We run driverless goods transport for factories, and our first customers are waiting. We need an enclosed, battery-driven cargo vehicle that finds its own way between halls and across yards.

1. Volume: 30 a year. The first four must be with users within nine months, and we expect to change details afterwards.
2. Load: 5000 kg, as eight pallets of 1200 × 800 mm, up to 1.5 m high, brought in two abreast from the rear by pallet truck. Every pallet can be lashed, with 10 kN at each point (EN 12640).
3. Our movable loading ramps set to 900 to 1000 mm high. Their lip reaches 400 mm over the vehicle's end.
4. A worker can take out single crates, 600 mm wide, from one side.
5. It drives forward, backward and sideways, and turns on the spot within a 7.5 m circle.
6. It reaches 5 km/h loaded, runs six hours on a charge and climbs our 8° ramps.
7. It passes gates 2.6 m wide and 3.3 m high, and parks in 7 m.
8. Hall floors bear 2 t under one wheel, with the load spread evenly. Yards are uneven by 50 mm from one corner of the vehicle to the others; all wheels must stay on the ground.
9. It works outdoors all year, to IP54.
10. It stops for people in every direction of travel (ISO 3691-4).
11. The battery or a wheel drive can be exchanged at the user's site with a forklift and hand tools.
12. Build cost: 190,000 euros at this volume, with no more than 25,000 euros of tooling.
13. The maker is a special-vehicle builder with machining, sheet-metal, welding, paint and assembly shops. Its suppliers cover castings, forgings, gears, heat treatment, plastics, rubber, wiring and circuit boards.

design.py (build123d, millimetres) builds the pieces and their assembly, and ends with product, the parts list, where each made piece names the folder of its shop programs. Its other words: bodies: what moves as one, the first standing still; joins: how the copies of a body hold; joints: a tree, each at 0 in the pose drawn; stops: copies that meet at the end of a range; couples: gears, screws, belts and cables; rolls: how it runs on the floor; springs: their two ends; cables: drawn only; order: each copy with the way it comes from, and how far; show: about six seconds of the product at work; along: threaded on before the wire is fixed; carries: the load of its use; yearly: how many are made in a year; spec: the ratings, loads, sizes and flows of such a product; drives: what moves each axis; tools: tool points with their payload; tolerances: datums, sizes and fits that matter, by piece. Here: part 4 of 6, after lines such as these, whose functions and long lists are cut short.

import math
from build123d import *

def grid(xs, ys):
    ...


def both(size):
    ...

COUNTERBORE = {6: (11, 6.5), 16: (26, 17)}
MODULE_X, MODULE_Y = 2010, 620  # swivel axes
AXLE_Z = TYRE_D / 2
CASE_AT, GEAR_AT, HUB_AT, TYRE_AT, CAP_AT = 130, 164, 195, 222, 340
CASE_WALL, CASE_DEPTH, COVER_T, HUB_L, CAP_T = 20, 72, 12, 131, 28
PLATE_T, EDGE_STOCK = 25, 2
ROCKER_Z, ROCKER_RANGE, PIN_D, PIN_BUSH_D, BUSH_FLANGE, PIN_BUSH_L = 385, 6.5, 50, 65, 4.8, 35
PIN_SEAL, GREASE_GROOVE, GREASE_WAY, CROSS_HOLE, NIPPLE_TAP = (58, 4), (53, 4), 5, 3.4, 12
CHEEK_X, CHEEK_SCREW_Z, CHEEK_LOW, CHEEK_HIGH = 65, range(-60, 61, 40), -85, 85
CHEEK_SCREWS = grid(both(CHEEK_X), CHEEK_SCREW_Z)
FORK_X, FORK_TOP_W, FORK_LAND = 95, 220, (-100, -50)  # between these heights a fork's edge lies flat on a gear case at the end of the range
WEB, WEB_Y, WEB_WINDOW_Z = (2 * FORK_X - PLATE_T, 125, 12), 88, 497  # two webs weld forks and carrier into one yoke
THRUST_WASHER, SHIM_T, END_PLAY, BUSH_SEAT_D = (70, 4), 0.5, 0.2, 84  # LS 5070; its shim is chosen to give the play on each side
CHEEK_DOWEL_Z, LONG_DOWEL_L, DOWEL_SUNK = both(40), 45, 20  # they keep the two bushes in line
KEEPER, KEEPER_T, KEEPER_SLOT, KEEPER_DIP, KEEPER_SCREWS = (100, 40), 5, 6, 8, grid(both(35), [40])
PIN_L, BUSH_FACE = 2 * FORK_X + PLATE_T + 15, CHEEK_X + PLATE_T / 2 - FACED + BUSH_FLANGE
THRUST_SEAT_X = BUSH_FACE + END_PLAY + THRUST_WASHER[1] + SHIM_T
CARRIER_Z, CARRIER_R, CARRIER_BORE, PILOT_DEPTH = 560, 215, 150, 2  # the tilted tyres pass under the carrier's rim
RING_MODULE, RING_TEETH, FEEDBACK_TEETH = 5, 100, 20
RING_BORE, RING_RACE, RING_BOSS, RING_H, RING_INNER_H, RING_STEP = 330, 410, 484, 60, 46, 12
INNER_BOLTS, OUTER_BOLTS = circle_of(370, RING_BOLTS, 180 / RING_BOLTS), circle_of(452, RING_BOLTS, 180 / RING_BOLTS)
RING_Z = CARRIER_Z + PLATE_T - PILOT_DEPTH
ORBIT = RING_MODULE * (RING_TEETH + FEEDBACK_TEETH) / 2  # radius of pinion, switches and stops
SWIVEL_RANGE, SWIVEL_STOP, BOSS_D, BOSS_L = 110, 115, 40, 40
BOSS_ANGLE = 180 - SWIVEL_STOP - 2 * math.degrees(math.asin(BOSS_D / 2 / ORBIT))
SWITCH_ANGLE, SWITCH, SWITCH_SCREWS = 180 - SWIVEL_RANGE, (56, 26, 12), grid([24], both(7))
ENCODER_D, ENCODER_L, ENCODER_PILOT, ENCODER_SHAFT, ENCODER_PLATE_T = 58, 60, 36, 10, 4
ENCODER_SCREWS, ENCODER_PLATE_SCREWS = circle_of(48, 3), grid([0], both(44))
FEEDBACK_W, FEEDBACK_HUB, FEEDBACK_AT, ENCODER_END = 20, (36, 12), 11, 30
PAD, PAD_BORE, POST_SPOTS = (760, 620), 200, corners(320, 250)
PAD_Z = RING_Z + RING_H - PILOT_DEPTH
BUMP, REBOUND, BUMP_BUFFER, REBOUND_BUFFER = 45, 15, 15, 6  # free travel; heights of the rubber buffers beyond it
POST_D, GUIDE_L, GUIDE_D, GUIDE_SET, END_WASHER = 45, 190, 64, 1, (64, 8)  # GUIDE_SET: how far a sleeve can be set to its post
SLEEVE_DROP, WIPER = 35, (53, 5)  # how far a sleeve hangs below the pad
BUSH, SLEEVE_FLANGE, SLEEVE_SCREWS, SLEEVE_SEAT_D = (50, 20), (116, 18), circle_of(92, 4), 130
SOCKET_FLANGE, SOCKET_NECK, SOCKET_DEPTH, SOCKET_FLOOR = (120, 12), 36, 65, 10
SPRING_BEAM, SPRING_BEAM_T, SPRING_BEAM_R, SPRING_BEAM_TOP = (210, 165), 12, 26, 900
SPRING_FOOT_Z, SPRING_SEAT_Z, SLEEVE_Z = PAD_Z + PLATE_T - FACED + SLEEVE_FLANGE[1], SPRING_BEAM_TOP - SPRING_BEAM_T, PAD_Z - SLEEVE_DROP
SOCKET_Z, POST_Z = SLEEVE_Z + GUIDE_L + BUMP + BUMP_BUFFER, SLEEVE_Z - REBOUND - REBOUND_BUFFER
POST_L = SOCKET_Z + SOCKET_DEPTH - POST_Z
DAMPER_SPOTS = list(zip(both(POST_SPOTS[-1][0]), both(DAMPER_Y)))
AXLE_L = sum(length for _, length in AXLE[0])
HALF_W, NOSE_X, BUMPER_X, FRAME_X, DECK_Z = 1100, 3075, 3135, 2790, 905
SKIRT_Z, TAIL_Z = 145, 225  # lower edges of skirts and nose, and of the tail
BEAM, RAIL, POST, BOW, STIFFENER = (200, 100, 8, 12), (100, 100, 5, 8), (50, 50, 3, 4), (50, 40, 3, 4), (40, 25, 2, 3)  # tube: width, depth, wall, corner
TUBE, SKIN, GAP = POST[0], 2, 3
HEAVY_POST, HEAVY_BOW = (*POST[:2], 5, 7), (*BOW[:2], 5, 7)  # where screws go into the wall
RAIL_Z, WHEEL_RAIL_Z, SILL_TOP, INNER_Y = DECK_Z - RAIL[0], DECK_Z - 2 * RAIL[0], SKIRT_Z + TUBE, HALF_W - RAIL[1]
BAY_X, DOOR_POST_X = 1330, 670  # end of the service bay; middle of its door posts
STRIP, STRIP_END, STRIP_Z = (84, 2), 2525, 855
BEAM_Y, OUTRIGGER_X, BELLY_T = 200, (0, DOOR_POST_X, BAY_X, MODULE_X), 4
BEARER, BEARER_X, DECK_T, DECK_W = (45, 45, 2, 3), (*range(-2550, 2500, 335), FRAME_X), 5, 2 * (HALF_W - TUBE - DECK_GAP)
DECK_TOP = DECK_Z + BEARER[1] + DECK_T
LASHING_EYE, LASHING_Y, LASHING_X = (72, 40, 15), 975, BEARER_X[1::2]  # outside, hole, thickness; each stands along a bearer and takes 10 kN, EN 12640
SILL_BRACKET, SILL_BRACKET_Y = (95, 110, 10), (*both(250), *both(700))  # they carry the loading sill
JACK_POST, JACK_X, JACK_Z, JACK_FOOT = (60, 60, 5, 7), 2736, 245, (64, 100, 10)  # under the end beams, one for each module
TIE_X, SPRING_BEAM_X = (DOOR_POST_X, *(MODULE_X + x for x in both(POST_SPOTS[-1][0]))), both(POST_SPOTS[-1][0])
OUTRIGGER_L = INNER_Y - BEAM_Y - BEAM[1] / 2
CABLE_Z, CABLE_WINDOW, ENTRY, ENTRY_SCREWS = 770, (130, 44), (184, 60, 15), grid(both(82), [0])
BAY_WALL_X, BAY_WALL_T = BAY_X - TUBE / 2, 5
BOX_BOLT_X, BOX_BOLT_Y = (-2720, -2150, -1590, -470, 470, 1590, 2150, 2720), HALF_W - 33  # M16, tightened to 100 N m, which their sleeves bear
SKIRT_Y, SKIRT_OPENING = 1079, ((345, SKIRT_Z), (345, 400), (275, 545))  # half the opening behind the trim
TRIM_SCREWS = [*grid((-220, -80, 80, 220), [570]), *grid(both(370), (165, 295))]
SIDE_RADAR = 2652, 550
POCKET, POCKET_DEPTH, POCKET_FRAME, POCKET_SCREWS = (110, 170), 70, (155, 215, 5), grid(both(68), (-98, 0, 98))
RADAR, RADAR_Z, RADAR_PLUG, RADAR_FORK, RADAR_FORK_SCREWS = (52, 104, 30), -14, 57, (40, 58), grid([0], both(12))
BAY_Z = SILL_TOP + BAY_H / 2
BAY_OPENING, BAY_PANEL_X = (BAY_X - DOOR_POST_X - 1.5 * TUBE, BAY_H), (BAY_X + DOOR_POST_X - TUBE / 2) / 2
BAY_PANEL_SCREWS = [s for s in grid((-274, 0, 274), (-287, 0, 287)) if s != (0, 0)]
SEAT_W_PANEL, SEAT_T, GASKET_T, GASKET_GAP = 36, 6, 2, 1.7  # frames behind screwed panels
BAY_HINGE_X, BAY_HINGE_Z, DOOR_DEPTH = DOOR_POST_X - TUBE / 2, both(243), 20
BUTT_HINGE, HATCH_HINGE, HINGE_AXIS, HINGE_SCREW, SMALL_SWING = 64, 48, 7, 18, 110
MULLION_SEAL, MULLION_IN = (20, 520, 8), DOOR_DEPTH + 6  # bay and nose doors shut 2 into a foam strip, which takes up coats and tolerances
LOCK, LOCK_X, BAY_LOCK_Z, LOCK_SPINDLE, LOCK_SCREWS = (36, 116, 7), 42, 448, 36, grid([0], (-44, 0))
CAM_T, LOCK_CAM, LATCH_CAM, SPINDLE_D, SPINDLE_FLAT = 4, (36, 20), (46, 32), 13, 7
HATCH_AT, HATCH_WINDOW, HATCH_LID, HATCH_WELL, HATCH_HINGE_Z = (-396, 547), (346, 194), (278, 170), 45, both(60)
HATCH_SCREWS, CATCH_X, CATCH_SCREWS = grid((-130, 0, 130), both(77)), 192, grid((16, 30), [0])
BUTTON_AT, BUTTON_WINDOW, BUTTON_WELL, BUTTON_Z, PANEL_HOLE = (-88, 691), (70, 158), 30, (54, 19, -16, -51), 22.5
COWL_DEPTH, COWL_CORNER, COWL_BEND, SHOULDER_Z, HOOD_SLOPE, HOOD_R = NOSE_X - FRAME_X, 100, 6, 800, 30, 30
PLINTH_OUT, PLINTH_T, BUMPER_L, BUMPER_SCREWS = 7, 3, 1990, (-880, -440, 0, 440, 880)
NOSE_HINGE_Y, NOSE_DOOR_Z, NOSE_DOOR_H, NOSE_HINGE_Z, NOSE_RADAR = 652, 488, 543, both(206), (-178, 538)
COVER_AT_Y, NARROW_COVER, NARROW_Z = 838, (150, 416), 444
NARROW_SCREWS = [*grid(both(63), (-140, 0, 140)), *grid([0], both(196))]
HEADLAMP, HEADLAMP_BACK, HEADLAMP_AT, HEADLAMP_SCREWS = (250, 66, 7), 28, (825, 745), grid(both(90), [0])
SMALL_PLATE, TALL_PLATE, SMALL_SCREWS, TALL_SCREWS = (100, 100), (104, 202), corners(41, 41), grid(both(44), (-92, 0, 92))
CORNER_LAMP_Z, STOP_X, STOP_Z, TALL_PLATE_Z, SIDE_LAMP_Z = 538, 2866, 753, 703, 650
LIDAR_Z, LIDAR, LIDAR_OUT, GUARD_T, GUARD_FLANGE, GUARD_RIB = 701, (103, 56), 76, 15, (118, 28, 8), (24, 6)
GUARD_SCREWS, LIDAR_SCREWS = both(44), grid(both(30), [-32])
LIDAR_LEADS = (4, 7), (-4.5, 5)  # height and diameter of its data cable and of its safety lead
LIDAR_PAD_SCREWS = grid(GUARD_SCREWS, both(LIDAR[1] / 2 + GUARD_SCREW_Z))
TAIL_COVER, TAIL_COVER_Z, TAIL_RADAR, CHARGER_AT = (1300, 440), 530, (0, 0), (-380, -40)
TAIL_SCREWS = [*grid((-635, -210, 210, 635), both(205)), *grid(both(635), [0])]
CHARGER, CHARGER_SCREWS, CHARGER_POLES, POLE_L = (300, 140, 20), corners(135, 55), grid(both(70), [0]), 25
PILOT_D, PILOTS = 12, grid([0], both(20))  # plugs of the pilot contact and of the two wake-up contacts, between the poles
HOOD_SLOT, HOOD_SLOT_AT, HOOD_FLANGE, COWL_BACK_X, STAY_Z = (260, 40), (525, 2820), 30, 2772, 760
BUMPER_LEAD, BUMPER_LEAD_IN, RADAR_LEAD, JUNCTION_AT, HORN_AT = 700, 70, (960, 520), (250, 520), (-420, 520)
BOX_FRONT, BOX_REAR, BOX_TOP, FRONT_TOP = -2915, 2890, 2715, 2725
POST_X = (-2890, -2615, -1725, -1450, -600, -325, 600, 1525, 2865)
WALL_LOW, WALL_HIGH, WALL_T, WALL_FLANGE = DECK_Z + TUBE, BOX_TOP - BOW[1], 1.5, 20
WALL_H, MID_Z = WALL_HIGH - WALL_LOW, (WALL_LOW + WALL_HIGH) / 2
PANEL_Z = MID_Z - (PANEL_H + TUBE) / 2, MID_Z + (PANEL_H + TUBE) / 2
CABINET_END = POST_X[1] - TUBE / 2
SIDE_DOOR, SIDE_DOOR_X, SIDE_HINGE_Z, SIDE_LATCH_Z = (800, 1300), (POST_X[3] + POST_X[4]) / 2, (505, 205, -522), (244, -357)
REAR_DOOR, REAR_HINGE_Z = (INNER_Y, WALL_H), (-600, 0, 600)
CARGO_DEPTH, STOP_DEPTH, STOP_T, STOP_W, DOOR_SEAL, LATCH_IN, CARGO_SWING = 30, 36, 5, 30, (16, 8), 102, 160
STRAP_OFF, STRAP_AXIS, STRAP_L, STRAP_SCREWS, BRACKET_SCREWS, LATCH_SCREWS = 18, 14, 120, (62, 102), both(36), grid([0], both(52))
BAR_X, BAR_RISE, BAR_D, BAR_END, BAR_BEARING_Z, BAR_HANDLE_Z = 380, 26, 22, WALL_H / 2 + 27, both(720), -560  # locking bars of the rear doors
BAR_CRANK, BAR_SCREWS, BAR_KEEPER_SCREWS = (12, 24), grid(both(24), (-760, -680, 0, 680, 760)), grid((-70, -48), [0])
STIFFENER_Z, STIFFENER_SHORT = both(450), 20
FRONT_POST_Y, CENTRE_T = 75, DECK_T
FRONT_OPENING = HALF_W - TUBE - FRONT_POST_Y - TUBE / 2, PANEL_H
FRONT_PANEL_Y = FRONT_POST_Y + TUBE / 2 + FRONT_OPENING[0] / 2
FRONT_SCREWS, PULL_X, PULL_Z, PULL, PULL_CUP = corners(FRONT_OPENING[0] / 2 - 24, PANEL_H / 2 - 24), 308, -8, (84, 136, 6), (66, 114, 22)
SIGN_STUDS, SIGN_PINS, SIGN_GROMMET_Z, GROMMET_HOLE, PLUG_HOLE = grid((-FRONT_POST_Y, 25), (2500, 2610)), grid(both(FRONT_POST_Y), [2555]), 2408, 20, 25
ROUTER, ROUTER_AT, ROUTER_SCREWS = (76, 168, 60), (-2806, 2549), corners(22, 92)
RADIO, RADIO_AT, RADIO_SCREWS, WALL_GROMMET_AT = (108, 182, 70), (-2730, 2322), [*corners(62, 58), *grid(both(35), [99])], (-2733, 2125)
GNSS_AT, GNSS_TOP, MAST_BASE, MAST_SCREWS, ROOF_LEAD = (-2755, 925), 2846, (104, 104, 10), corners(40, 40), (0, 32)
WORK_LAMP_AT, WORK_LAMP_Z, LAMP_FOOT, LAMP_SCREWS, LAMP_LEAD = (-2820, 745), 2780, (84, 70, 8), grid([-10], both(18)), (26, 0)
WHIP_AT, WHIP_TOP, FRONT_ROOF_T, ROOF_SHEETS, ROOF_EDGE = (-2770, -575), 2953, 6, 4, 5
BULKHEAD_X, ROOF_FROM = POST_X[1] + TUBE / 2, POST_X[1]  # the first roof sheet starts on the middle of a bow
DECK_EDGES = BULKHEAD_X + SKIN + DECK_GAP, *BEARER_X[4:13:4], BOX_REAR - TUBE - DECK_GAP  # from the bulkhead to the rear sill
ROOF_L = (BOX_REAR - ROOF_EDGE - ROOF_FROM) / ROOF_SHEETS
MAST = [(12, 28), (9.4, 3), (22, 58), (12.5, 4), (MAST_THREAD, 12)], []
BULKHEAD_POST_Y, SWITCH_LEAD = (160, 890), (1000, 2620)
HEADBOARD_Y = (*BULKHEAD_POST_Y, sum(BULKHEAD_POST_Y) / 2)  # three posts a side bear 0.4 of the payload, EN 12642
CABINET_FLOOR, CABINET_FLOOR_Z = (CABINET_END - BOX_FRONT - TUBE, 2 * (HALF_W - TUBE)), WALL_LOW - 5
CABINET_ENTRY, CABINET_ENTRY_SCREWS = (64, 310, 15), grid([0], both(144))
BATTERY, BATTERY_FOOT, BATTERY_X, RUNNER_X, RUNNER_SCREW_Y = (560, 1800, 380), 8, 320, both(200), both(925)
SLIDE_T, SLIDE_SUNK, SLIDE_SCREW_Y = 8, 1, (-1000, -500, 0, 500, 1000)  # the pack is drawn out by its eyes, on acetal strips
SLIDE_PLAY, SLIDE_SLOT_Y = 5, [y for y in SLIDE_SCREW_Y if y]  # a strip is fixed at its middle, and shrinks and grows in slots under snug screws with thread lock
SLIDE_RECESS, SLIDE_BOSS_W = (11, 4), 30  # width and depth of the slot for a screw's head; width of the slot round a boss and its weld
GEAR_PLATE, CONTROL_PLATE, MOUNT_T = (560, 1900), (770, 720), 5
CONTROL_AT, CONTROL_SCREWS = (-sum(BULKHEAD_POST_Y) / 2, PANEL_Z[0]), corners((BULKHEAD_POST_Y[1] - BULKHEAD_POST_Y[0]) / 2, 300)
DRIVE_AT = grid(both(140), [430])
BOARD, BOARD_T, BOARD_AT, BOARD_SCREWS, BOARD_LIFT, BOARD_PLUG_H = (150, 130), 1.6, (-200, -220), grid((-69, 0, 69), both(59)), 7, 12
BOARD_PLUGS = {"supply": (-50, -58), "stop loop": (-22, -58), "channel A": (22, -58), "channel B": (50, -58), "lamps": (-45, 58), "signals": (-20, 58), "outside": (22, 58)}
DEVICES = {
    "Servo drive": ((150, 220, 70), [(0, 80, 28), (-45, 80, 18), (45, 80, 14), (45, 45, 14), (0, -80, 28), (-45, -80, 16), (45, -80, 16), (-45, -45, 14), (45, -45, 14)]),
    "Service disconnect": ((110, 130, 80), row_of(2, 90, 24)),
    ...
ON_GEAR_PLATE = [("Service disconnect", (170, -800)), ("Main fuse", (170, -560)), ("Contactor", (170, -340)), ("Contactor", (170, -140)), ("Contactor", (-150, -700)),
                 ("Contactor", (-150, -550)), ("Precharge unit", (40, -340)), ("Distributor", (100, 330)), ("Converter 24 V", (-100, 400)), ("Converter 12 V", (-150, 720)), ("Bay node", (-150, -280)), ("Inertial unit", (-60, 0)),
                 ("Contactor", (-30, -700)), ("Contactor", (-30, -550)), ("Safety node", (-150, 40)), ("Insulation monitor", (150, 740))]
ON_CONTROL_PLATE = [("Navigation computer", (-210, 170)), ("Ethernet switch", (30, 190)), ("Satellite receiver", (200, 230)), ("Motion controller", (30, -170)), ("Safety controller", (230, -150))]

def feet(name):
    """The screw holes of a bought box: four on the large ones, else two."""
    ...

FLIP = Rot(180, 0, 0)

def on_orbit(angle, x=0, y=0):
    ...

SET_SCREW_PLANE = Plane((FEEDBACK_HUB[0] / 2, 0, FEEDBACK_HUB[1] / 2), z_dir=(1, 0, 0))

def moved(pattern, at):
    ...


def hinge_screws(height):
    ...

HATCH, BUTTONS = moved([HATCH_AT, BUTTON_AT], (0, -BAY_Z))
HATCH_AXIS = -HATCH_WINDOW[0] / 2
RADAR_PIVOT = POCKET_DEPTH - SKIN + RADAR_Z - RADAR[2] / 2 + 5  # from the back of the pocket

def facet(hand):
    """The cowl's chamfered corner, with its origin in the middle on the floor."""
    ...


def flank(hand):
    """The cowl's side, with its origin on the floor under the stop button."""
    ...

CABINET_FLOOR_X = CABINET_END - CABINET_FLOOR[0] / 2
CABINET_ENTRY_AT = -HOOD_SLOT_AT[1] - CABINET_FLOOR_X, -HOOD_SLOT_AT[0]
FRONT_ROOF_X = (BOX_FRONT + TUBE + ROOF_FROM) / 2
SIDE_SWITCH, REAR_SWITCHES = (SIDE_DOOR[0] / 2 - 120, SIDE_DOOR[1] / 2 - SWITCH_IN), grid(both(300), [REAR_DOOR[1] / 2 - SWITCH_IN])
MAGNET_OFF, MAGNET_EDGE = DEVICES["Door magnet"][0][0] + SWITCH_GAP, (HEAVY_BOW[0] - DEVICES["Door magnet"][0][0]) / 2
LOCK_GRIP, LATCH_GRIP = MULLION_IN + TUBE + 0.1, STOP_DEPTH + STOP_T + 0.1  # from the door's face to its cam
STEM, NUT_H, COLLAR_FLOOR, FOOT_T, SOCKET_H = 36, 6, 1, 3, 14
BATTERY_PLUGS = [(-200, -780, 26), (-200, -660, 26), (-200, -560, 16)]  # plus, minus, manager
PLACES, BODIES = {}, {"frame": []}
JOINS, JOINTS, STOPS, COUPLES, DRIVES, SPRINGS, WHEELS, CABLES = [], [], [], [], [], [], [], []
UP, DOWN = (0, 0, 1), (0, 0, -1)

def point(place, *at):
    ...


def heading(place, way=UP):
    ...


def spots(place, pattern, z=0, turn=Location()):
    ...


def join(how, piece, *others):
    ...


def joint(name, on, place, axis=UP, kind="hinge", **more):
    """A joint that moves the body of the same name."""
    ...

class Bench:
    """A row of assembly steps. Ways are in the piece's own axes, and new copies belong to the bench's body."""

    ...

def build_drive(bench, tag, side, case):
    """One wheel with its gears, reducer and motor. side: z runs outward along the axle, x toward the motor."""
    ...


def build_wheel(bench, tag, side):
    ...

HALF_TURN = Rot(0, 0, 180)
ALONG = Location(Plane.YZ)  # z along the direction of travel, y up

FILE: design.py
def build_module(main, tag, base):
    """A differential steering module on its sprung pad. base: on the floor under the swivel axis, x toward the vehicle's end."""
    rocker, swivel, lift, feedback = (f"{tag} {what}" for what in ("rocker", "swivel", "suspension", "feedback"))
    bench = Bench(f"{tag} module", rocker)
    halves = [base, base * HALF_TURN]
    sides = [half * Location(Plane((0, 0, AXLE_Z), (1, 0, 0), (0, 1, 0))) for half in halves]
    tags = [f"{tag} {'outer' if heading(side)[1] * base.position.Y > 0 else 'inner'}" for side in sides]
    axle = bench.put("Axle", sides[0] * Pos(0, 0, -AXLE_L / 2))
    cases = [bench.put("Gear case", sides[0] * Pos(0, 0, CASE_AT), travel=230, press=axle)]
    pivots = [half * Pos(0, 0, ROCKER_Z) * ALONG for half in halves]
    for k, pivot in enumerate(pivots):
        group = Bench(f"{tag} cheek {k + 1}", rocker)
        cheek = group.put("Cheek", pivot * Pos(0, 0, CHEEK_X - PLATE_T / 2))
        bush = group.put("Rocker bush", pivot * Pos(0, 0, BUSH_FACE) * FLIP, DOWN, press=cheek)
        for mouth in (pivot * Pos(0, 0, BUSH_FACE), pivot * Pos(0, 0, BUSH_FACE - BUSH_FLANGE - PIN_BUSH_L) * FLIP):
            group.put("Pin seal", mouth * Pos(0, 0, -PIN_SEAL[1]), travel=10, press=bush)
        for side, x in zip(sides, both(CHEEK_X * (2 * k - 1))):
            join("press", cheek, *group.several("Long dowel", spots(side, grid([x], CHEEK_DOWEL_Z), CASE_AT - DOWEL_SUNK), travel=30))
        bench.fit(group, sides[0], DOWN, 520)
    cases.append(bench.put("Gear case", sides[1] * Pos(0, 0, CASE_AT), travel=230, press=axle))  # the dowels clock it before its bore grips
    for side in sides:
        bench.screws("Cap screw M12x45", spots(side, CHEEK_SCREWS, CASE_AT + CASE_WALL))
    for each in zip(tags, sides, cases):
        build_drive(bench, *each)

    head = Bench(f"{tag} carrier", swivel)
    deck = base * Pos(0, 0, CARRIER_Z + PLATE_T)
    carrier = head.put("Carrier", base * Pos(0, 0, CARRIER_Z))
    forks = [head.put("Fork", pivot * Pos(0, 0, FORK_X - PLATE_T / 2), (0, -1, 0), weld=carrier) for pivot in pivots]
    webs = [half * Pos(0, -WEB_Y - WEB[2] / 2, CARRIER_Z) * EDGEWISE for half in halves]
    for web in webs:
        head.put("Fork web", web, weld=[carrier, *forks])
    for web in webs:
        head.put("Beam trim", web * Pos(0, WEB_WINDOW_Z - CARRIER_Z), travel=20)
    for seat in (pivot * Pos(0, 0, THRUST_SEAT_X) * FLIP for pivot in pivots):
        head.put("Thrust shim", seat, travel=10)
        head.put("Thrust washer", seat * Pos(0, 0, SHIM_T), travel=10)
    _, ring = head.unit({"Inner race": None, "Outer race": lift}, base * Pos(0, 0, RING_Z))
    head.screws("Cap screw M16x50", spots(base, INNER_BOLTS, RING_Z + RING_INNER_H - COUNTERBORE[16][1]))
    bosses = [on_orbit(a) for a in both(BOSS_ANGLE)]
    bumpers = head.several("Stop boss", spots(deck, bosses))
    head.screws("Cap screw M16x50", spots(deck, bosses, -PLATE_T, FLIP))
    for angle in both(SWITCH_ANGLE):
        place = deck * Rot(0, 0, angle) * Pos(ORBIT, 0)
        head.put("Proximity switch", place)
        head.screws("Cap screw M4x20", spots(place, SWITCH_SCREWS, SWITCH[2]))
    group, place = Bench(f"{tag} encoder", swivel), deck * Pos(ORBIT, 0)
    turned_place = place * Rot(0, 0, 180 / FEEDBACK_TEETH)
    group.put("Encoder plate", place)
    group.step([group.copy("Encoder case", place), group.copy("Encoder shaft", turned_place, feedback)], heading(place, DOWN), 60)
    group.screws("Button screw M4x10", spots(place, ENCODER_SCREWS, ENCODER_PLATE_T))
    head.fit(group, place, UP, 140)
    head.screws("Button screw M5x12", spots(place, ENCODER_PLATE_SCREWS, ENCODER_PLATE_T))
    pinion = head.put("Feedback pinion", turned_place * Pos(0, 0, FEEDBACK_AT), body=feedback)
    head.put("Set screw", turned_place * Pos(0, 0, FEEDBACK_AT) * Location(SET_SCREW_PLANE) * Pos(0, 0, 12 + ENCODER_SHAFT / 2 - 1 - FEEDBACK_HUB[0] / 2), travel=20, body=feedback)
    bench.fit(head, base, UP, 200)
    bench.put("Rocker pin", pivots[0] * Pos(0, 0, -FORK_X - PLATE_T / 2), travel=240, body=swivel)
    bench.put("Keeper", pivots[0] * Pos(0, 0, FORK_X + PLATE_T / 2), (0, 1, 0), 30, swivel)
    bench.screws("Cap screw M8x16", spots(pivots[0], KEEPER_SCREWS, FORK_X + PLATE_T / 2 + KEEPER_T), swivel)
    for end in (Pos(0, 0, PIN_L), FLIP):
        bench.put("Grease nipple", pivots[0] * Pos(0, 0, -FORK_X - PLATE_T / 2) * end, travel=15, body=swivel)
    for name, side in zip(tags, sides):
        build_wheel(bench, name, side)

    group, under = Bench(f"{tag} pad", lift), base * Pos(0, 0, PAD_Z)
    group.put("Pad", under)
    sleeves = []
    for seat in spots(under, POST_SPOTS):
        sleeves.append(group.put("Guide sleeve", seat * Pos(0, 0, -SLEEVE_DROP)))
        for mouth in (seat * Pos(0, 0, -SLEEVE_DROP) * FLIP, seat * Pos(0, 0, GUIDE_L - SLEEVE_DROP)):
            group.put("Guide bush", mouth * Pos(0, 0, -WIPER[1] - BUSH[1]), travel=40, press=sleeves[-1])
            group.put("Post wiper", mouth * Pos(0, 0, -WIPER[1]), travel=10, press=sleeves[-1])
        group.screws("Cap screw M10x40", spots(seat, SLEEVE_SCREWS, 0, FLIP))
    striker = group.put("Stop boss", under * Pos(-ORBIT, 0, -BOSS_L), DOWN)
    group.screws("Cap screw M16x50", [under * Pos(-ORBIT, 0, PLATE_T)])
    bench.fit(group, base)
    bench.screws("Cap screw M16x50", spots(under, OUTER_BOLTS, PLATE_T), lift)
    for place in spots(under, DAMPER_SPOTS, PLATE_T):
        bench.unit({"Damper body": lift, "Damper rod": "frame"}, place, travel=30)
    for spring, spot in zip(bench.several("Spring", spots(base, POST_SPOTS, SPRING_FOOT_Z), UP, 120, lift), POST_SPOTS):
        SPRINGS.append({"copy": spring, "from": [lift, point(base, *spot, SPRING_FOOT_Z)], "to": ["frame", point(base, *spot, SPRING_SEAT_Z)]})

    # The module is raised under the frame, and each post goes in from below; the sleeves' screws are tightened last, with the slide run through its stroke
    sockets = {tuple(point(at)): f"Post socket-{k + 1}" for k, at in enumerate(PLACES["Post socket"])}
    bump = [main.put("Bump buffer", at * Pos(0, 0, -BUMP_BUFFER), DOWN, 20, glue=sockets[tuple(point(at))]) for at in spots(base, POST_SPOTS, SOCKET_Z)]
    main.fit(bench, base, DOWN, 900)
    main.several("Guide post", spots(base, POST_SPOTS, POST_Z), DOWN, POST_L + 20)
    main.screws("Cap screw M16x35", spots(base, POST_SPOTS, SOCKET_Z + SOCKET_DEPTH + SOCKET_FLOOR))
    main.screws("Cap screw M12x25", spots(base, DAMPER_SPOTS, SPRING_BEAM_TOP))
    rebound = []
    for k, place in enumerate(spots(base, POST_SPOTS, POST_Z)):
        group = Bench(f"{tag} end stop {k + 1}")
        rebound.append(group.put("Rebound buffer", place, glue=group.put("End washer", place * FLIP)))
        main.fit(group, place, DOWN, 500)
    main.screws("Cap screw M16x35", spots(base, POST_SPOTS, POST_Z - END_WASHER[1], FLIP))

    joint(lift, "frame", under * Pos(*POST_SPOTS[0]), kind="slide", range=[-REBOUND, BUMP])
    joint(swivel, lift, base * Pos(0, 0, RING_Z + RING_H / 2), range=both(SWIVEL_STOP), holds_by="load")
    joint(rocker, swivel, pivots[0], range=both(ROCKER_RANGE), holds_by="load")  # the ground tilts it
    joint(feedback, swivel, turned_place)
    STOPS.extend([{"joint": lift, "at": BUMP, "between": [sleeves[0], bump[0]]}, {"joint": lift, "at": -REBOUND, "between": [sleeves[0], rebound[0]]},
                  *({"joint": rocker, "at": angle, "between": [forks[0], case]} for angle, case in zip(both(ROCKER_RANGE), cases)),
                  *({"joint": swivel, "at": angle, "between": [boss, striker]} for angle, boss in zip(both(SWIVEL_STOP), bumpers))])
    COUPLES.append({"follows": feedback, "drive": swivel, "ratio": RING_TEETH / FEEDBACK_TEETH, "between": [pinion, ring]})


SIDES, ENDS = {-1: "left", 1: "right"}, {-1: "front", 1: "rear"}
CORNERS = {f"{ENDS[end]} {SIDES[side]}": (end, side) for end in ENDS for side in SIDES}
OUTSIDE_X, OUTSIDE_Y = BUMPER_X + 200, HALF_W + 400
RAISED, UPRIGHT, PLUMB, ABOUT_FACE, EDGEWISE = (0, 1, 0), Rot(0, 0, 90), Rot(0, 90, 0), Rot(0, 180, 0), Rot(90, 0, 0)
LOW = {-1: SKIRT_Z, 1: TAIL_Z}


def side_face(side, y=HALF_W):
    """Seen from outside: x to the right, y up from the floor, z outward."""
    return Location(Plane((0, side * y, 0), (-side, 0, 0), (0, side, 0)))


def end_face(end, x=NOSE_X):
    return Location(Plane((end * x, 0, 0), (0, end, 0), (end, 0, 0)))


def facing(end):
    return Rot(0, 0, 90 - 90 * end)


def bay_wall(end):
    return end_face(-end, -BAY_WALL_X)


def mitred(middle, along, outward, depth=TUBE):
    """The place of a tube in a mitred frame."""
    face = Vector(along).cross(Vector(outward))
    return Location(Plane(Vector(middle) + face * depth / 2, along, face))


def build_frame(main):
    """The chassis weldment: ladder frame, service bay, skirts, cowls and deck."""
    beam_z, beam_face = DECK_Z - BEAM[0] / 2, BEAM[1] / 2
    beams = {side: main.put("Main beam", side_face(side, BEAM_Y + beam_face) * Pos(0, beam_z)) for side in SIDES}
    ends, rails, wheel_rails, posts, sills, hoods = {}, {}, {}, {}, {}, {}
    for end in ENDS:
        for x in TIE_X:
            main.put("Tie", end_face(end, x + beam_face) * Pos(0, beam_z), RAISED, 210, weld=beams.values())
        ends[end] = main.put("End beam", end_face(end, FRAME_X) * Pos(0, beam_z), weld=beams.values())
    for side in SIDES:
        arms = [main.put("Outrigger", Pos(x, side * (INNER_Y - OUTRIGGER_L / 2), DECK_Z) * UPRIGHT, weld=beams[side]) for x in sorted({end * x for end in ENDS for x in OUTRIGGER_X})]
        seats = {end: [main.put("Spring beam", Pos(end * MODULE_X + x, side * MODULE_Y, SPRING_BEAM_TOP) * facing(side), weld=beams[side]) for x in SPRING_BEAM_X] for end in ENDS}
        for end in ENDS:
            for beam, x in zip(seats[end], SPRING_BEAM_X):
                for y in both(POST_SPOTS[-1][1]):
                    main.put("Post socket", Pos(end * MODULE_X + x, side * MODULE_Y + y, SOCKET_Z), UP, 120, weld=beam)
        rails[side] = main.put("Side rail", facing(side) * Pos(0, HALF_W - RAIL[0] / 2, DECK_Z), RAISED, weld=[*arms, *ends.values(), *seats[-1], *seats[1]])
        for x in BOX_BOLT_X:
            main.put("Bolt boss", Pos(x, side * BOX_BOLT_Y, DECK_Z) * PLUMB, (-1, 0, 0), 30, weld=rails[side])
        face = side_face(side)
        uprights = [main.put("Mullion", face * Pos(0, BAY_Z, -MULLION_IN) * UPRIGHT, weld=rails[side])]
        for end in ENDS:
            hand = -side * end
            rail = wheel_rails[side, end] = main.put("Wheel rail", face * Pos(hand * (FRAME_X + BAY_X - TUBE) / 2, RAIL_Z - RAIL[0] / 2), weld=[rails[side], ends[end], *seats[end]])
            inner = main.put("Bay post", face * Pos(hand * BAY_WALL_X, (SILL_TOP + WHEEL_RAIL_Z) / 2) * UPRIGHT, weld=rail)
            outer = main.put("Nose post" if end < 0 else "Tail post", face * Pos(hand * (FRAME_X - TUBE / 2), (LOW[end] + WHEEL_RAIL_Z) / 2) * UPRIGHT, weld=rail)
            jamb = main.put("Door post", face * Pos(hand * DOOR_POST_X, BAY_Z) * Rot(0, 0, 90 * hand), weld=rails[side])
            main.put("Bay seat", face * Pos(hand * BAY_PANEL_X, BAY_Z, -SKIN - GASKET_GAP), weld=[inner, jamb])
            main.put("Front skirt" if end < 0 else "Rear skirt", facing(end) * side_face(-1, -end * side * SKIRT_Y) * Pos(MODULE_X, 0), (0, 0, hand), reverse=hand < 0, weld=[rail, inner, outer])
            posts[side, end], uprights = (inner, outer), [*uprights, inner, jamb]
        sills[side] = main.put("Sill", face * Pos(0, SILL_TOP - TUBE / 2), weld=uprights)
    for end in ENDS:
        floor = [main.put("Runner", Pos(end * BATTERY_X + x, 0, SILL_TOP) * UPRIGHT, DOWN, weld=sills.values()) for x in RUNNER_X]
        seat = SILL_TOP + (SLIDE_T if end > 0 else 0)  # the battery's bosses stand through its slide strips, so that its screws clamp steel on steel
        for runner, x in zip(floor, RUNNER_X):
            for y in RUNNER_SCREW_Y:
                main.put("Runner boss", Pos(end * BATTERY_X + x, y, seat) * PLUMB, (-1, 0, 0), 30, weld=runner)
        hangers = [main.put("Bay post", end_face(end, DOOR_POST_X + TUBE / 2) * Pos(end * side * BEAM_Y, (SILL_TOP + WHEEL_RAIL_Z) / 2) * UPRIGHT, weld=beams[side]) for side in SIDES]
        floor += [main.put("Cross sill", Pos(end * x, 0, SILL_TOP) * UPRIGHT, DOWN, weld=[*sills.values(), *more]) for x, more in ((DOOR_POST_X, hangers), (BAY_WALL_X, []))]
        main.put("Bay wall", bay_wall(end), DOWN, weld=[floor[-1], *beams.values(), *(posts[side, end][0] for side in SIDES)])
        main.put("Belly plate", facing(end) * Pos(BAY_X / 2, 0, SKIRT_Z), DOWN, weld=[*floor, *sills.values()])

        name, face, low, legs = "Nose" if end < 0 else "Tail", end_face(end), LOW[end], [posts[side, end][1] for side in SIDES]
        for y in both(MODULE_Y):
            strut = main.put("Jack post", end_face(end, JACK_X + JACK_POST[1] / 2) * Pos(y, (JACK_Z + DECK_Z - BEAM[0]) / 2) * UPRIGHT, weld=ends[end])
            main.put("Jack foot", Pos(end * JACK_X, end * y, JACK_Z), DOWN, weld=strut)
        back = main.put(f"{name} back", end_face(end, COWL_BACK_X), weld=[ends[end], *legs])
        main.put("Tow eye", facing(end) * Pos(FRAME_X, -BEAM_Y) * EDGEWISE, (1, 0, 0), weld=ends[end])
        brackets = [main.put("Sill bracket", Pos(FRAME_X, y, DECK_Z - SKIN) * EDGEWISE, (1, 0, 0), weld=ends[end]) for y in SILL_BRACKET_Y if end > 0]
        ledge = main.put("Cowl floor", face * Pos(0, low + TUBE - PLINTH_T) * Rot(90, 0, 0), RAISED, weld=[back, *legs])
        main.put("Plinth", face * Pos(0, low, PLINTH_OUT), weld=[ledge, *legs])
        if end < 0:
            stay = main.put("Nose stay", face * Pos(0, STAY_Z + TUBE / 2, -(COWL_DEPTH + MULLION_IN + TUBE) / 2) * Rot(-90, 0, 90), weld=ends[end])
            main.put("Nose mullion", face * Pos(0, (SILL_TOP + STAY_Z + TUBE / 2 + 5) / 2, -MULLION_IN) * UPRIGHT, weld=[stay, ledge])
        skin = main.put(f"{name} face", face, travel=300, weld=[ledge, *(wheel_rails[side, end] for side in SIDES)])
        main.put("Lidar pad", face * Location(facet(1)) * Pos(0, LIDAR_Z, -SKIN), RAISED, 300, weld=skin)
        hoods[end] = main.put(f"{name} hood", face, RAISED, 120, weld=[skin, ends[end], *brackets])
    bearers = {x: main.put("Bearer", Pos(x, 0, DECK_TOP - DECK_T) * UPRIGHT, weld=[ends[1], hoods[1]] if x == FRAME_X else [*beams.values(), *rails.values()]) for x in BEARER_X}
    for name, start, stop in zip(("Front deck plate", "Deck plate", "Deck plate", "End deck plate"), DECK_EDGES, DECK_EDGES[1:]):
        deck = main.put(name, Pos((start + stop) / 2, 0, DECK_TOP), weld=[bearer for x, bearer in bearers.items() if start <= x <= stop])
        for x, y in grid([x for x in LASHING_X if start < x < stop], both(LASHING_Y)):
            main.put("Lashing eye", Pos(x, y, DECK_TOP) * ALONG, RAISED, weld=deck)
    for side in SIDES:
        main.put("Rail strip", side_face(side, HALF_W + STRIP[1]) * Pos(side * (FRAME_X - STRIP_END) / 2, STRIP_Z), glue=rails[side])


def screwed(bench, name, place, pattern, screw, under_head, **joins):
    copy = bench.put(name, place, **joins)
    bench.screws(screw, spots(place, pattern, under_head))
    return copy


def mount(bench, name, place):
    """A bought box; returns its sockets, each a place with z pointing out of it."""
    screwed(bench, name, place, feet(name), "Button screw M5x8", FOOT_T)
    (_, _, high), sockets = DEVICES[name]
    return [place * Pos(x, y, high + SOCKET_H) for x, y, _ in sockets]


def fit_stem(bench, name, place, wall=SKIN):
    """A lamp or button with its nut; returns its terminal."""
    bench.put(name, place, travel=STEM + 5)
    bench.put("Panel nut", place * Pos(0, 0, -wall - NUT_H), DOWN, STEM)
    return place * Pos(0, 0, -STEM) * FLIP


def fit_bay_panel(bench, place):
    bench.put("Bay gasket", place * Pos(0, 0, -SKIN))
    screwed(bench, "Bay panel", place, BAY_PANEL_SCREWS, "Button screw M6x12", 0)

def fit_radar(bench, tag, place):
    """A radar in its pocket; returns its plug."""
    group, floor = Bench(f"{tag} radar pocket", bench.body), place * Pos(0, 0, SKIN - POCKET_DEPTH)
    pocket = group.put("Pocket", floor * Pos(0, 0, -SKIN) * ABOUT_FACE)
    group.put("Pocket frame", place * Pos(0, 0, POCKET_FRAME[2]), weld=pocket)
    group.put("Grommet", floor * Pos(0, RADAR_PLUG), travel=10)
    head, pivot = Bench(f"{tag} radar", bench.body), floor * Pos(0, 0, RADAR_PIVOT)
    head.put("Radar fork", floor * FLIP)
    head.put("Radar", pivot)
    for way in both(1):
        head.screws("Button screw M5x10", [pivot * Rot(0, 90 * way, 0) * Pos(0, 0, RADAR[0] / 2 + SKIN)])
    group.fit(head, place)
    group.screws("Button screw M5x8", spots(floor, RADAR_FORK_SCREWS, -SKIN, FLIP))
    bench.fit(group, place)
    bench.screws("Button screw M5x10", spots(place, POCKET_SCREWS, POCKET_FRAME[2]))
    return pivot * Pos(0, RADAR_PLUG, -12) * FLIP


def butt_pair(name, height):
    return f"{name} leaf", f"{name} flap", HINGE_AXIS, SMALL_SWING, grid([-HINGE_SCREW], hinge_screws(height)), grid([HINGE_SCREW], hinge_screws(height)), 4, "Button screw M5x10"


STRAP_PAIR = "Strap bracket", "Strap", STRAP_AXIS, CARGO_SWING, grid([0], BRACKET_SCREWS), grid(STRAP_SCREWS, [0]), 6, "Button screw M5x16"
BRAKED_PAIR = "Friction bracket", "Friction strap", *STRAP_PAIR[2:]  # three hold a rear leaf open on a slope of 8 degrees


def hang(bench, on, seats, pair, locks):
    """Hinges the bench's body. seats: on the face under each hinge, x toward the door."""
    fixed, moving, rise, swing, fixed_screws, moving_screws, thick, screw = pair
    for seat in seats:
        axis = seat * Pos(0, 0, rise) * Rot(90, 0, 0)
        halves = bench.unit({moving: None, fixed: on}, axis, RAISED, 30)
        bench.screws("Button screw M5x10", spots(seat, fixed_screws, 4), on)
        bench.screws(screw, spots(seat, moving_screws, thick))
    joint(bench.body, on, axis, range=[0, swing], holds_by=halves if pair == BRAKED_PAIR else "hand", after={lock: 90 for lock in locks})
    STOPS.append({"joint": bench.body, "at": swing, "between": halves})


LOCKS = {"Lock": ("Lock spindle", moved(LOCK_SCREWS, (0, -LOCK_SPINDLE)), LOCK_GRIP), "Latch": ("Latch handle", LATCH_SCREWS, LATCH_GRIP)}


def fit_door(bench, leaf, seats, pair, kind, locks, inside):
    """Hangs a leaf with its quarter-turn locks, given as (place, turn of the cam). The cams go on from inside."""
    spindle, pattern, grip = LOCKS[kind]
    names = [f"{bench.body} {kind.lower()} {k + 1}" for k in range(len(locks))]
    for name, (place, _) in zip(names, locks):
        joint(name, bench.body, place, range=[0, 90], holds_by=leaf.unit({f"{kind} body": None, spindle: name}, place))
        leaf.screws("Button screw M4x8", spots(place, pattern, -SKIN, FLIP))
    bench.fit(leaf, seats[0], UP, 100)
    hang(bench, "frame", seats, pair, names)
    for name, (place, turn) in zip(names, locks):
        inside.put(f"{kind} cam", place * turn * Pos(0, 0, -grip), DOWN, 10, name)
        inside.screws("Button screw M5x10", [place * Pos(0, 0, -grip - CAM_T) * FLIP], name)


def fit_small_door(bench, leaf, place, hand, span, heights, lock_z, inside):
    seats = [place * Pos(hand * span, z) * facing(-hand) for z in heights]
    fit_door(bench, leaf, seats, butt_pair("Hinge", BUTT_HINGE), "Lock", [(place * Pos(hand * LOCK_X, lock_z + LOCK_SPINDLE), facing(-hand))], inside)


def cargo_leaf(body, name, place, size, heights, switch):
    """A stiffened leaf with the magnet for its switch, which lies at a place with y up; returns its skin and the seats of its hinges too."""
    leaf = Bench(f"{body} leaf", body)
    skin = leaf.put(name, place)
    for z in STIFFENER_Z:
        leaf.put(f"Stiffener {size[0] - STIFFENER_SHORT}", place * Pos(0, z, -SKIN), DOWN, weld=skin)
    for z in heights:
        leaf.put("Hinge pad", place * Pos(sum(STRAP_SCREWS) / 2 - size[0] / 2 - STRAP_OFF, z, -SKIN), DOWN, weld=skin)
    magnet = switch * Pos(0, -MAGNET_OFF, -SKIN - HEAVY_BOW[1]) * ABOUT_FACE
    leaf.put("Magnet bracket", magnet * Pos(0, -MAGNET_EDGE), weld=skin)
    mount(leaf, "Door magnet", magnet * UPRIGHT)
    return leaf, skin, spots(place, grid([-size[0] / 2 - STRAP_OFF], heights))


def fit_rear_door(main, side):
    """A leaf with its locking bar, whose crank pins turn under two keepers on the frame."""
    body, upright = f"{SIDES[side]} rear door", end_face(1, BOX_REAR) * Pos(side * REAR_DOOR[0] / 2, MID_Z)
    doorway, first = end_face(1, BOX_REAR) * Pos(0, MID_Z), []
    leaf, skin, seats = cargo_leaf(body, "Rear door", upright * facing(-side), REAR_DOOR, REAR_HINGE_Z, doorway * Pos(*REAR_SWITCHES[side > 0]))
    if side < 0:
        angle = leaf.put("Centre stop", doorway * Pos(-GAP - 2 * SKIN, (DOOR_SEAL[0] - STOP_W) / 2, -STOP_DEPTH - SKIN), DOWN, weld=skin)
        leaf.put("Centre seal", doorway * Pos(GAP + SKIN / 2, 0, DOOR_SEAL[1] - STOP_DEPTH), travel=40, glue=angle)
        first = ["right rear door bar", "right rear door"]
    leaf.put("Sill seal", upright * Pos(0, -REAR_DOOR[1] / 2), travel=20, glue=skin)
    strip, bar = upright * facing(-side) * Pos(BAR_X, 0), upright * Pos(-side * BAR_X, 0, BAR_RISE) * Rot(-90, 0, 0) * facing(-side)
    pair = leaf.step([leaf.copy("Bar bearing", strip), leaf.copy(f"{SIDES[side].title()} locking bar", bar, f"{body} bar")], heading(strip), 50)
    leaf.screws("Button screw M5x8", spots(strip, BAR_SCREWS, 3))
    main.fit(leaf, strip, UP, 100)
    joint(f"{body} bar", body, bar, (0, 0, -side), range=[0, 90], holds_by=pair)
    hang(main.onto(body), "frame", seats, BRAKED_PAIR, [*first, f"{body} bar"])
    for z in both(BAR_END):
        screwed(main, "Bar keeper", strip * Pos(0, z), BAR_KEEPER_SCREWS, "Button screw M5x12", 6)


def build_hatch_door(leaf, place):
    """The bay door with the charging hatch and the operator's buttons; returns their terminals."""
    skin, hatch = leaf.put("Hatch door", place), place * Pos(*HATCH)
    socket_floor, button_floor = hatch * Pos(0, 0, -HATCH_WELL), place * Pos(*BUTTONS, -BUTTON_WELL)
    for name, floor in (("Hatch well", socket_floor), ("Button well", button_floor)):
        leaf.put(name, floor * Pos(0, 0, -SKIN) * ABOUT_FACE, weld=skin)
    mount(leaf, "Charge socket", socket_floor)
    buttons = [fit_stem(leaf, "Push button" if k else "Key switch", button_floor * Pos(0, z)) for k, z in enumerate(BUTTON_Z)]
    lid, catch = leaf.onto("hatch"), hatch * Pos(CATCH_X, 0)
    lid.put("Hatch lid", hatch)
    screwed(lid, "Hatch pane", hatch * Pos(0, 0, SKIN), HATCH_SCREWS, "Button screw M5x8", 0)
    hang(lid, leaf.body, spots(hatch, grid([HATCH_AXIS], HATCH_HINGE_Z)), butt_pair("Hatch hinge", HATCH_HINGE), ["hatch catch"])
    joint("hatch catch", leaf.body, catch, range=[0, 90], holds_by=leaf.unit({"Catch base": None, "Catch finger": "hatch catch"}, catch))
    leaf.screws("Button screw M5x8", spots(catch, CATCH_SCREWS, 4))
    return socket_floor * FLIP, buttons


def close_sides(main):
    """Bay doors and panels, arch trims and side radars."""
    for side, mullion in zip(SIDES, ("Mullion-1", "Mullion-2")):
        main.put("Mullion seal", side_face(side) * Pos(0, BAY_Z, MULLION_SEAL[2] - MULLION_IN), glue=mullion)
    for tag, (end, side) in CORNERS.items():
        face, skirt, hand = side_face(side), side_face(side, SKIRT_Y + SKIN / 2), -side * end
        leaf, place = Bench(f"{tag} bay door leaf", f"{tag} bay door"), face * Pos(0, BAY_Z)
        if side == end == -1:
            PLUGS["charge socket"], PLUGS["buttons"] = build_hatch_door(leaf, place)
        else:
            leaf.put("Left bay door" if hand < 0 else "Right bay door", place)
        inside = main.through(("x", end * BAY_PANEL_X), ("y", side * OUTSIDE_Y))
        fit_small_door(main.onto(leaf.body), leaf, place, hand, BAY_HINGE_X, BAY_HINGE_Z, BAY_LOCK_Z - BAY_Z, inside)
        fit_bay_panel(main, face * Pos(hand * BAY_PANEL_X, BAY_Z))
        screwed(main, "Arch trim", skirt * Pos(hand * MODULE_X, 0, SKIN), TRIM_SCREWS, "Button screw M5x8", 0)
        PLUGS[end, "side radar", side] = fit_radar(main, tag, skirt * Pos(hand * SIDE_RADAR[0], SIDE_RADAR[1]))


def fit_lamp_plate(main, tag, place, name, pattern, lamps, stops):
    """Returns the terminals of its stop buttons and lamps, which are given by their heights on the plate."""
    group = Bench(f"{tag} plate")
    group.put(name, place)
    terminals = [fit_stem(group, "Signal lamp", place * Pos(0, z)) for z in lamps]
    for z in stops:
        group.put("Stop collar", place * Pos(0, z))
        terminals.append(fit_stem(group, "Stop button", place * Pos(0, z, COLLAR_FLOOR), SKIN + COLLAR_FLOOR))
    main.fit(group, place)
    main.screws("Button screw M5x8", spots(place, pattern))
    return terminals


def fit_cowl(main, end):
    """Junction box, sounder, lamps, stop buttons, lidar, bumper, and the doors or the cover."""
    face, back, tag = end_face(end), end_face(end, COWL_BACK_X), ENDS[end]
    PLUGS[end, "junction"] = mount(main, "Junction box", back * Pos(*JUNCTION_AT))
    PLUGS[end, "sounder"], = mount(main, "Sounder", back * Pos(*HORN_AT))
    main.several("Grommet", spots(back, grid(both(RADAR_LEAD[0]), [RADAR_LEAD[1]])), travel=10)
    bumper = face * Pos(0, LOW[end] + TUBE / 2, PLINTH_OUT)
    for sheet, hole in (("Plinth", bumper * Pos(BUMPER_LEAD, 0, -PLINTH_T) * FLIP), ("Cowl floor", face * Pos(BUMPER_LEAD, LOW[end] + TUBE, -BUMPER_LEAD_IN) * Rot(-90, 0, 0))):
        main.put("Cable seal", hole, travel=10, press=f"{sheet}-{(end + 3) // 2}")
    main.put("Bumper", bumper)
    main.screws("Button screw M5x12", spots(bumper, grid(BUMPER_SCREWS, [0]), -PLINTH_T, FLIP))
    PLUGS[end, "bumper"], fittings = bumper * Pos(BUMPER_LEAD, 0) * FLIP, PLUGS.setdefault((end, "fittings"), [])
    for hand in both(1):
        corner, wall, where = face * Location(facet(hand)), face * Location(flank(hand)), f"{tag} {SIDES[hand * end]}"
        fittings += fit_lamp_plate(main, f"{where} lamp", corner * Pos(0, CORNER_LAMP_Z, SKIN), "Small plate", SMALL_SCREWS, [0], [])
        if hand > 0:
            fittings += fit_lamp_plate(main, f"{where} stop", wall * Pos(0, TALL_PLATE_Z, SKIN), "Tall plate", TALL_SCREWS, [SIDE_LAMP_Z - TALL_PLATE_Z], [STOP_Z - TALL_PLATE_Z])
        else:
            fittings += fit_lamp_plate(main, f"{where} stop", wall * Pos(0, STOP_Z, SKIN), "Small plate", SMALL_SCREWS, [], [0])
    axis, group = corner * Pos(0, LIDAR_Z, LIDAR_OUT) * Rot(-90, 0, 0), Bench(f"{tag} lidar")
    shelf = axis * Pos(0, 0, -LIDAR[1] / 2) * ABOUT_FACE
    group.put("Lidar shelf", shelf)
    group.put("Lidar", axis * Pos(0, 0, -LIDAR[1] / 2) * HALF_TURN)
    group.screws("Button screw M5x25", spots(shelf, LIDAR_SCREWS, GUARD_T))
    main.put("Twin grommet", corner * Pos(0, LIDAR_Z), travel=10, press="Nose face-1" if end < 0 else "Tail face-1")
    main.fit(group, corner)
    main.put("Lidar guard", axis * Pos(0, 0, LIDAR[1] / 2), (0, -1, 0))
    main.screws("Button screw M5x16", spots(corner * Pos(0, LIDAR_Z), LIDAR_PAD_SCREWS, GUARD_FLANGE[2]))
    PLUGS[end, "lidar"], PLUGS[end, "fields"] = (corner * Pos(0, LIDAR_Z + z, LIDAR_OUT - LIDAR[0] / 2 + 1.5) * FLIP for z, _ in LIDAR_LEADS)
    if end > 0:
        cover = face * Pos(0, TAIL_COVER_Z, SKIN)
        screwed(main, "Tail cover", cover, TAIL_SCREWS, "Button screw M5x8", 0)
        screwed(main, "Charge contacts", cover * Pos(*CHARGER_AT), CHARGER_SCREWS, "Button screw M5x25", CHARGER[2])
        pilot, PLUGS["wake-up"] = spots(cover * Pos(*CHARGER_AT), PILOTS, -POLE_L, FLIP)
        fittings.append(pilot)
        PLUGS[end, "radar"], PLUGS["poles"] = fit_radar(main, "tail", cover * Pos(*TAIL_RADAR)), spots(cover * Pos(*CHARGER_AT), CHARGER_POLES, -POLE_L, FLIP)
        return
    main.put("Mullion seal", face * Pos(0, NOSE_DOOR_Z, MULLION_SEAL[2] - MULLION_IN), glue="Nose mullion-1")
    for hand in both(1):
        lamp = face * Pos(hand * HEADLAMP_AT[0], HEADLAMP_AT[1])
        main.put("Headlamp", lamp)
        main.through(("z", NOSE_DOOR_Z), ("y", -hand * NOSE_HINGE_Y / 2), ("x", -OUTSIDE_X)).screws("Button screw M4x6", spots(lamp, HEADLAMP_SCREWS, -SKIN, FLIP))
        fittings.append(lamp * Pos(0, 0, -HEADLAMP_BACK) * FLIP)
        leaf, place = Bench(f"{SIDES[-hand]} nose door leaf", f"{SIDES[-hand]} nose door"), face * Pos(0, NOSE_DOOR_Z)
        leaf.put("Radar door" if hand < 0 else "Nose door", place)
        if hand < 0:
            PLUGS[end, "radar"] = fit_radar(leaf, "nose", face * Pos(*NOSE_RADAR))
        fit_small_door(main.onto(leaf.body), leaf, place, hand, NOSE_HINGE_Y, NOSE_HINGE_Z, 0, main.through(("y", -hand * COVER_AT_Y), ("x", -OUTSIDE_X)))
        screwed(main, "Narrow cover", face * Pos(hand * COVER_AT_Y, NARROW_Z, SKIN), NARROW_SCREWS, "Button screw M5x8", 0)


def fit_bay(main):
    """Cable entries and servo drives come through the panel openings, switchgear and battery through the doorways."""
    for end, side in CORNERS.values():
        place, clear, out = bay_wall(end) * Pos(-end * side * MODULE_Y, 0), ("x", end * BAY_PANEL_X), ("y", side * OUTSIDE_Y)
        screwed(main.through(clear, ("z", BAY_Z), out), "Cable entry", place * Pos(0, CABLE_Z), ENTRY_SCREWS, "Button screw M5x20", ENTRY[2])
        PLUGS[end, "drives", side] = [mount(main.through(clear, out), "Servo drive", place * Pos(*at)) for at in DRIVE_AT]
    group, tray_place, pack = Bench("switchgear"), Pos(-BATTERY_X, 0, SILL_TOP + MOUNT_T), Pos(BATTERY_X, 0, SILL_TOP + SLIDE_T)
    group.put("Switchgear plate", tray_place)
    PLUGS["switchgear"] = [mount(group, name, tray_place * Pos(*at)) for name, at in ON_GEAR_PLATE]
    main.fit(group, tray_place, (0, -1, 0), 2 * HALF_W)
    for strip in spots(pack, grid(RUNNER_X, [0]), turn=UPRIGHT):
        main.through(("y", -2 * HALF_W)).put("Slide strip", strip, UP, 2 * SLIDE_T)
        main.through(("y", -OUTSIDE_Y)).screws("Sunk screw M5x16", spots(strip, [(0, 0)], -SLIDE_SUNK))
        main.through(("y", -OUTSIDE_Y)).screws("Button screw M5x10", spots(strip, grid(SLIDE_SLOT_Y, [0]), -SLIDE_RECESS[1]))
    main.put("Battery", pack, (0, -1, 0), 2 * HALF_W)
    for side, y in zip(SIDES, RUNNER_SCREW_Y):
        for screw, place in (("Cap screw M10x16", tray_place), ("Cap screw M10x30", pack * Pos(0, 0, BATTERY_FOOT))):
            main.through(("y", side * OUTSIDE_Y)).screws(screw, spots(place, grid(RUNNER_X, [y])))
    PLUGS["battery"] = [pack * Pos(x, y, BATTERY[2] + SOCKET_H) for x, y, _ in BATTERY_PLUGS]


def fit_stop(box, name, place, switches, frame):
    """The frame that a cargo door shuts against, with its seal and switches; returns their sockets."""
    stop = box.put(f"{name} stop", place * Pos(0, 0, -STOP_DEPTH), weld=frame)
    box.put(f"{name} seal", place * Pos(0, 0, DOOR_SEAL[1] - STOP_DEPTH), glue=stop)
    return [mount(box, "Door switch", place * Pos(*at, -STOP_DEPTH - STOP_T) * FLIP * UPRIGHT)[0] for at in switches]


def build_box(box):
    """The cargo box as one weldment, with the control cabinet in its front."""
    y, low, high, front, rear = HALF_W - TUBE / 2, DECK_Z + TUBE / 2, BOX_TOP - BOW[1] / 2, end_face(-1, -BOX_FRONT), end_face(1, BOX_REAR)
    sills, rails, tops, posts = {}, {}, {}, {}
    cross = {-1: box.put("End rail", mitred((POST_X[0], 0, low), (0, 1, 0), (-1, 0, 0)))}
    for side in SIDES:
        out = (0, side, 0)
        sills[side] = box.put("Cabinet sill", mitred(((BOX_FRONT + CABINET_END) / 2, side * y, low), (-1, 0, 0), out), weld=cross[-1])
        rails[side] = box.put("Bottom rail", mitred(((BOX_REAR + CABINET_END) / 2, side * y, low), (1, 0, 0), out), weld=sills[side])
        for x in BOX_BOLT_X:
            box.put("Bolt sleeve", Pos(x, side * BOX_BOLT_Y, WALL_LOW) * PLUMB, (-1, 0, 0), 60, weld=(sills if x < CABINET_END else rails)[side])
    cross[1] = box.put("Rear sill", mitred((POST_X[-1], 0, low), (0, 1, 0), (1, 0, 0)), weld=rails.values())
    for side in SIDES:
        face, out = side_face(side), (0, side, 0)
        row = posts[side] = [box.put("Corner post", mitred((POST_X[0], side * y, (WALL_LOW + FRONT_TOP) / 2), UP, out), weld=sills[side])]
        row += [box.put("Hinge post" if (side, x) == (-1, POST_X[3]) else "Wall post", face * Pos(-side * x, MID_Z) * UPRIGHT, weld=rails[side]) for x in POST_X[1:]]
        tops[side] = box.put("Top rail", mitred(((BOX_FRONT + TUBE + BOX_REAR) / 2, side * y, high), (1, 0, 0), out, BOW[1]), RAISED, weld=row)
        for k, (start, stop) in enumerate(zip(POST_X, POST_X[1:])):
            middle, width, pair = face * Pos(-side * (start + stop) / 2, 0), stop - start - TUBE, row[k:k + 2]
            if (side, start) == (-1, POST_X[3]):
                heads = [box.put("Door header", middle * Pos(0, MID_Z + z), weld=[*pair, rail]) for z, rail in zip(both((WALL_H + SIDE_DOOR[1]) / 4), (rails[side], tops[side]))]
                door_frame = [*pair, *heads]
                continue
            bar = box.put(f"Mid rail {width}", middle * Pos(0, MID_Z), weld=pair)
            for z in PANEL_Z:
                box.put("Radio panel" if (side, k, z) == (-1, 0, PANEL_Z[1]) else f"Wall panel {width}", middle * Pos(0, z), weld=[*pair, bar])
    lintel = box.put("Rear top rail", mitred((POST_X[-1], 0, high), (0, 1, 0), (1, 0, 0), BOW[1]), RAISED, weld=tops.values())
    jambs = [box.put("Rear jamb", rear * Pos(hand * (REAR_DOOR[0] + TUBE / 2), MID_Z) * Rot(0, 0, -90 * hand), weld=[cross[1], lintel, posts[hand][-1]]) for hand in both(1)]
    head = box.put("End rail", mitred((POST_X[0], 0, FRONT_TOP - TUBE / 2), (0, 1, 0), UP), RAISED, weld=[row[0] for row in posts.values()])
    middle = [box.put(name, front * Pos(u, MID_Z) * UPRIGHT, weld=[cross[-1], head]) for name, u in zip(("Stud post", "Pin post"), both(FRONT_POST_Y))]
    box.put(f"Mid rail {2 * FRONT_POST_Y - TUBE}", front * Pos(0, MID_Z), weld=middle)
    for name, z in zip(("Centre strip", "Sign strip"), PANEL_Z):
        box.put(name, front * Pos(0, z), weld=middle)
    for hand, inner in zip(both(1), middle):
        pair = inner, posts[-hand][0]
        bar = box.put(f"Mid rail {FRONT_OPENING[0]:.0f}", front * Pos(hand * FRONT_PANEL_Y, MID_Z), weld=pair)
        for z in PANEL_Z:
            seat = box.put("Front seat", front * Pos(hand * FRONT_PANEL_Y, z, -STOP_DEPTH), weld=[*pair, bar])
            for place in spots(front * Pos(hand * FRONT_PANEL_Y, z), FRONT_SCREWS, -SKIN, PLUMB):
                box.put("Panel boss", place, (-1, 0, 0), 40, weld=seat)
    bows = [box.put("Bow", Pos(x, 0, BOX_TOP) * UPRIGHT, weld=tops.values()) for x in (POST_X[1], *(ROOF_FROM + k * ROOF_L / 2 for k in range(1, 2 * ROOF_SHEETS)))]
    headboard, halves = end_face(-1, -CABINET_END), []
    foot = box.put("Bulkhead sill", headboard * Pos(0, low), RAISED, weld=rails.values())
    box.put("Cabinet floor", Pos(CABINET_FLOOR_X, 0, CABINET_FLOOR_Z), DOWN, weld=[cross[-1], foot, *sills.values()])
    for side in SIDES:
        uprights = [box.put("Plate post" if -side * u in BULKHEAD_POST_Y else "Wall post", headboard * Pos(-side * u, MID_Z) * UPRIGHT, DOWN, weld=[bows[0], foot]) for u in HEADBOARD_Y]
        place = end_face(-side, -side * (BULKHEAD_X + SKIN * (side < 0))) * Pos((TUBE - HALF_W) / 2, (BOX_TOP + DECK_Z) / 2) * ABOUT_FACE * Pos(0, 0, SKIN)
        halves.append(box.put("Bulkhead", place, (0, 0, side), weld=[bows[0], foot, tops[side], *uprights, *halves]))
    for k in range(ROOF_SHEETS):
        box.put("Roof sheet", Pos(ROOF_FROM + (k + 0.5) * ROOF_L, 0, BOX_TOP + WALL_T), weld=[*tops.values(), *bows[2 * k:2 * k + 3]])
    box.put("Front roof", Pos(FRONT_ROOF_X, 0, BOX_TOP + FRONT_ROOF_T), weld=[*tops.values(), bows[0], head])
    PLUGS["side switch"], = fit_stop(box, "Side", side_face(-1) * Pos(SIDE_DOOR_X, MID_Z), [SIDE_SWITCH], door_frame)
    PLUGS["rear switches"] = fit_stop(box, "Rear", rear * Pos(0, MID_Z), REAR_SWITCHES, [*jambs, cross[1], lintel])


def fit_cabinet(box):
    """Controls, roof gear and wall boxes."""
    group, place = Bench("controls"), end_face(-1, MOUNT_T - CABINET_END) * Pos(-CONTROL_AT[0], CONTROL_AT[1])
    screwed(box, "Cabinet entry", Pos(CABINET_FLOOR_X, 0, CABINET_FLOOR_Z) * Pos(*CABINET_ENTRY_AT), CABINET_ENTRY_SCREWS, "Button screw M5x20", CABINET_ENTRY[2])
    carrier = group.put("Control plate", place)
    for spot in spots(place * Pos(*BOARD_AT), BOARD_SCREWS, -MOUNT_T):
        group.put("Standoff", spot, DOWN, 15, press=carrier)
    board = place * Pos(*BOARD_AT, BOARD_LIFT)
    screwed(group, "Interface board", board, BOARD_SCREWS, "Button screw M3x6", BOARD_T)
    PLUGS["board"] = {name: board * Pos(*at, BOARD_T + BOARD_PLUG_H) for name, at in BOARD_PLUGS.items()}
    PLUGS["controls"] = [mount(group, name, place * Pos(*at)) for name, at in ON_CONTROL_PLATE]
    box.fit(group, place, travel=400)
    box.screws("Button screw M5x10", spots(place, CONTROL_SCREWS))
    box.several("Grommet", spots(end_face(1, BULKHEAD_X + SKIN), grid(both(SWITCH_LEAD[0]), [SWITCH_LEAD[1]])), travel=10)
    roof, wall, front = Pos(0, 0, BOX_TOP + FRONT_ROOF_T), side_face(-1), end_face(-1, -BOX_FRONT)
    for side in SIDES:
        base, foot = roof * Pos(GNSS_AT[0], side * GNSS_AT[1], MAST_BASE[2]), roof * Pos(WORK_LAMP_AT[0], side * WORK_LAMP_AT[1], LAMP_FOOT[2])
        box.put("Cable seal", base * Pos(*ROOF_LEAD), travel=10, press=screwed(box, "Mast base", base, MAST_SCREWS, "Cap screw M6x16", 0))
        box.put("Mast", base * Pos(0, 0, -sum(length for _, length in MAST[0][:2])))
        box.put("Mast nut", base * Pos(0, 0, -MAST_BASE[2] - FRONT_ROOF_T) * FLIP, travel=25)
        box.put("GNSS antenna", base * Pos(0, 0, MAST[0][2][1]))
        box.put("Cable seal", foot * Pos(*LAMP_LEAD), travel=10, press=box.put("Lamp foot", foot))
        screwed(box, "Work lamp", foot, LAMP_SCREWS, "Button screw M5x16", FOOT_T)
        PLUGS["antenna", side], PLUGS["work lamp", side] = base * Pos(*ROOF_LEAD, MAST[0][2][1] - 6) * FLIP, foot
    PLUGS["whip"] = fit_stem(box, "Whip aerial", roof * Pos(*WHIP_AT), FRONT_ROOF_T)
    for name, at, pattern in (("Router", ROUTER_AT, ROUTER_SCREWS), ("Radio", RADIO_AT, RADIO_SCREWS)):
        screwed(box, name, wall * Pos(*at), pattern, "Button screw M5x8", FOOT_T)
        PLUGS[name] = wall * Pos(*at) * FLIP
    box.put("Grommet", wall * Pos(*WALL_GROMMET_AT), travel=10)
    box.put("Blind plug", front * Pos(0, SIGN_GROMMET_Z), travel=10)
    box.several("Sign stud", spots(front, SIGN_STUDS), travel=15)
    box.several("Sign pin", spots(front, SIGN_PINS), travel=15)
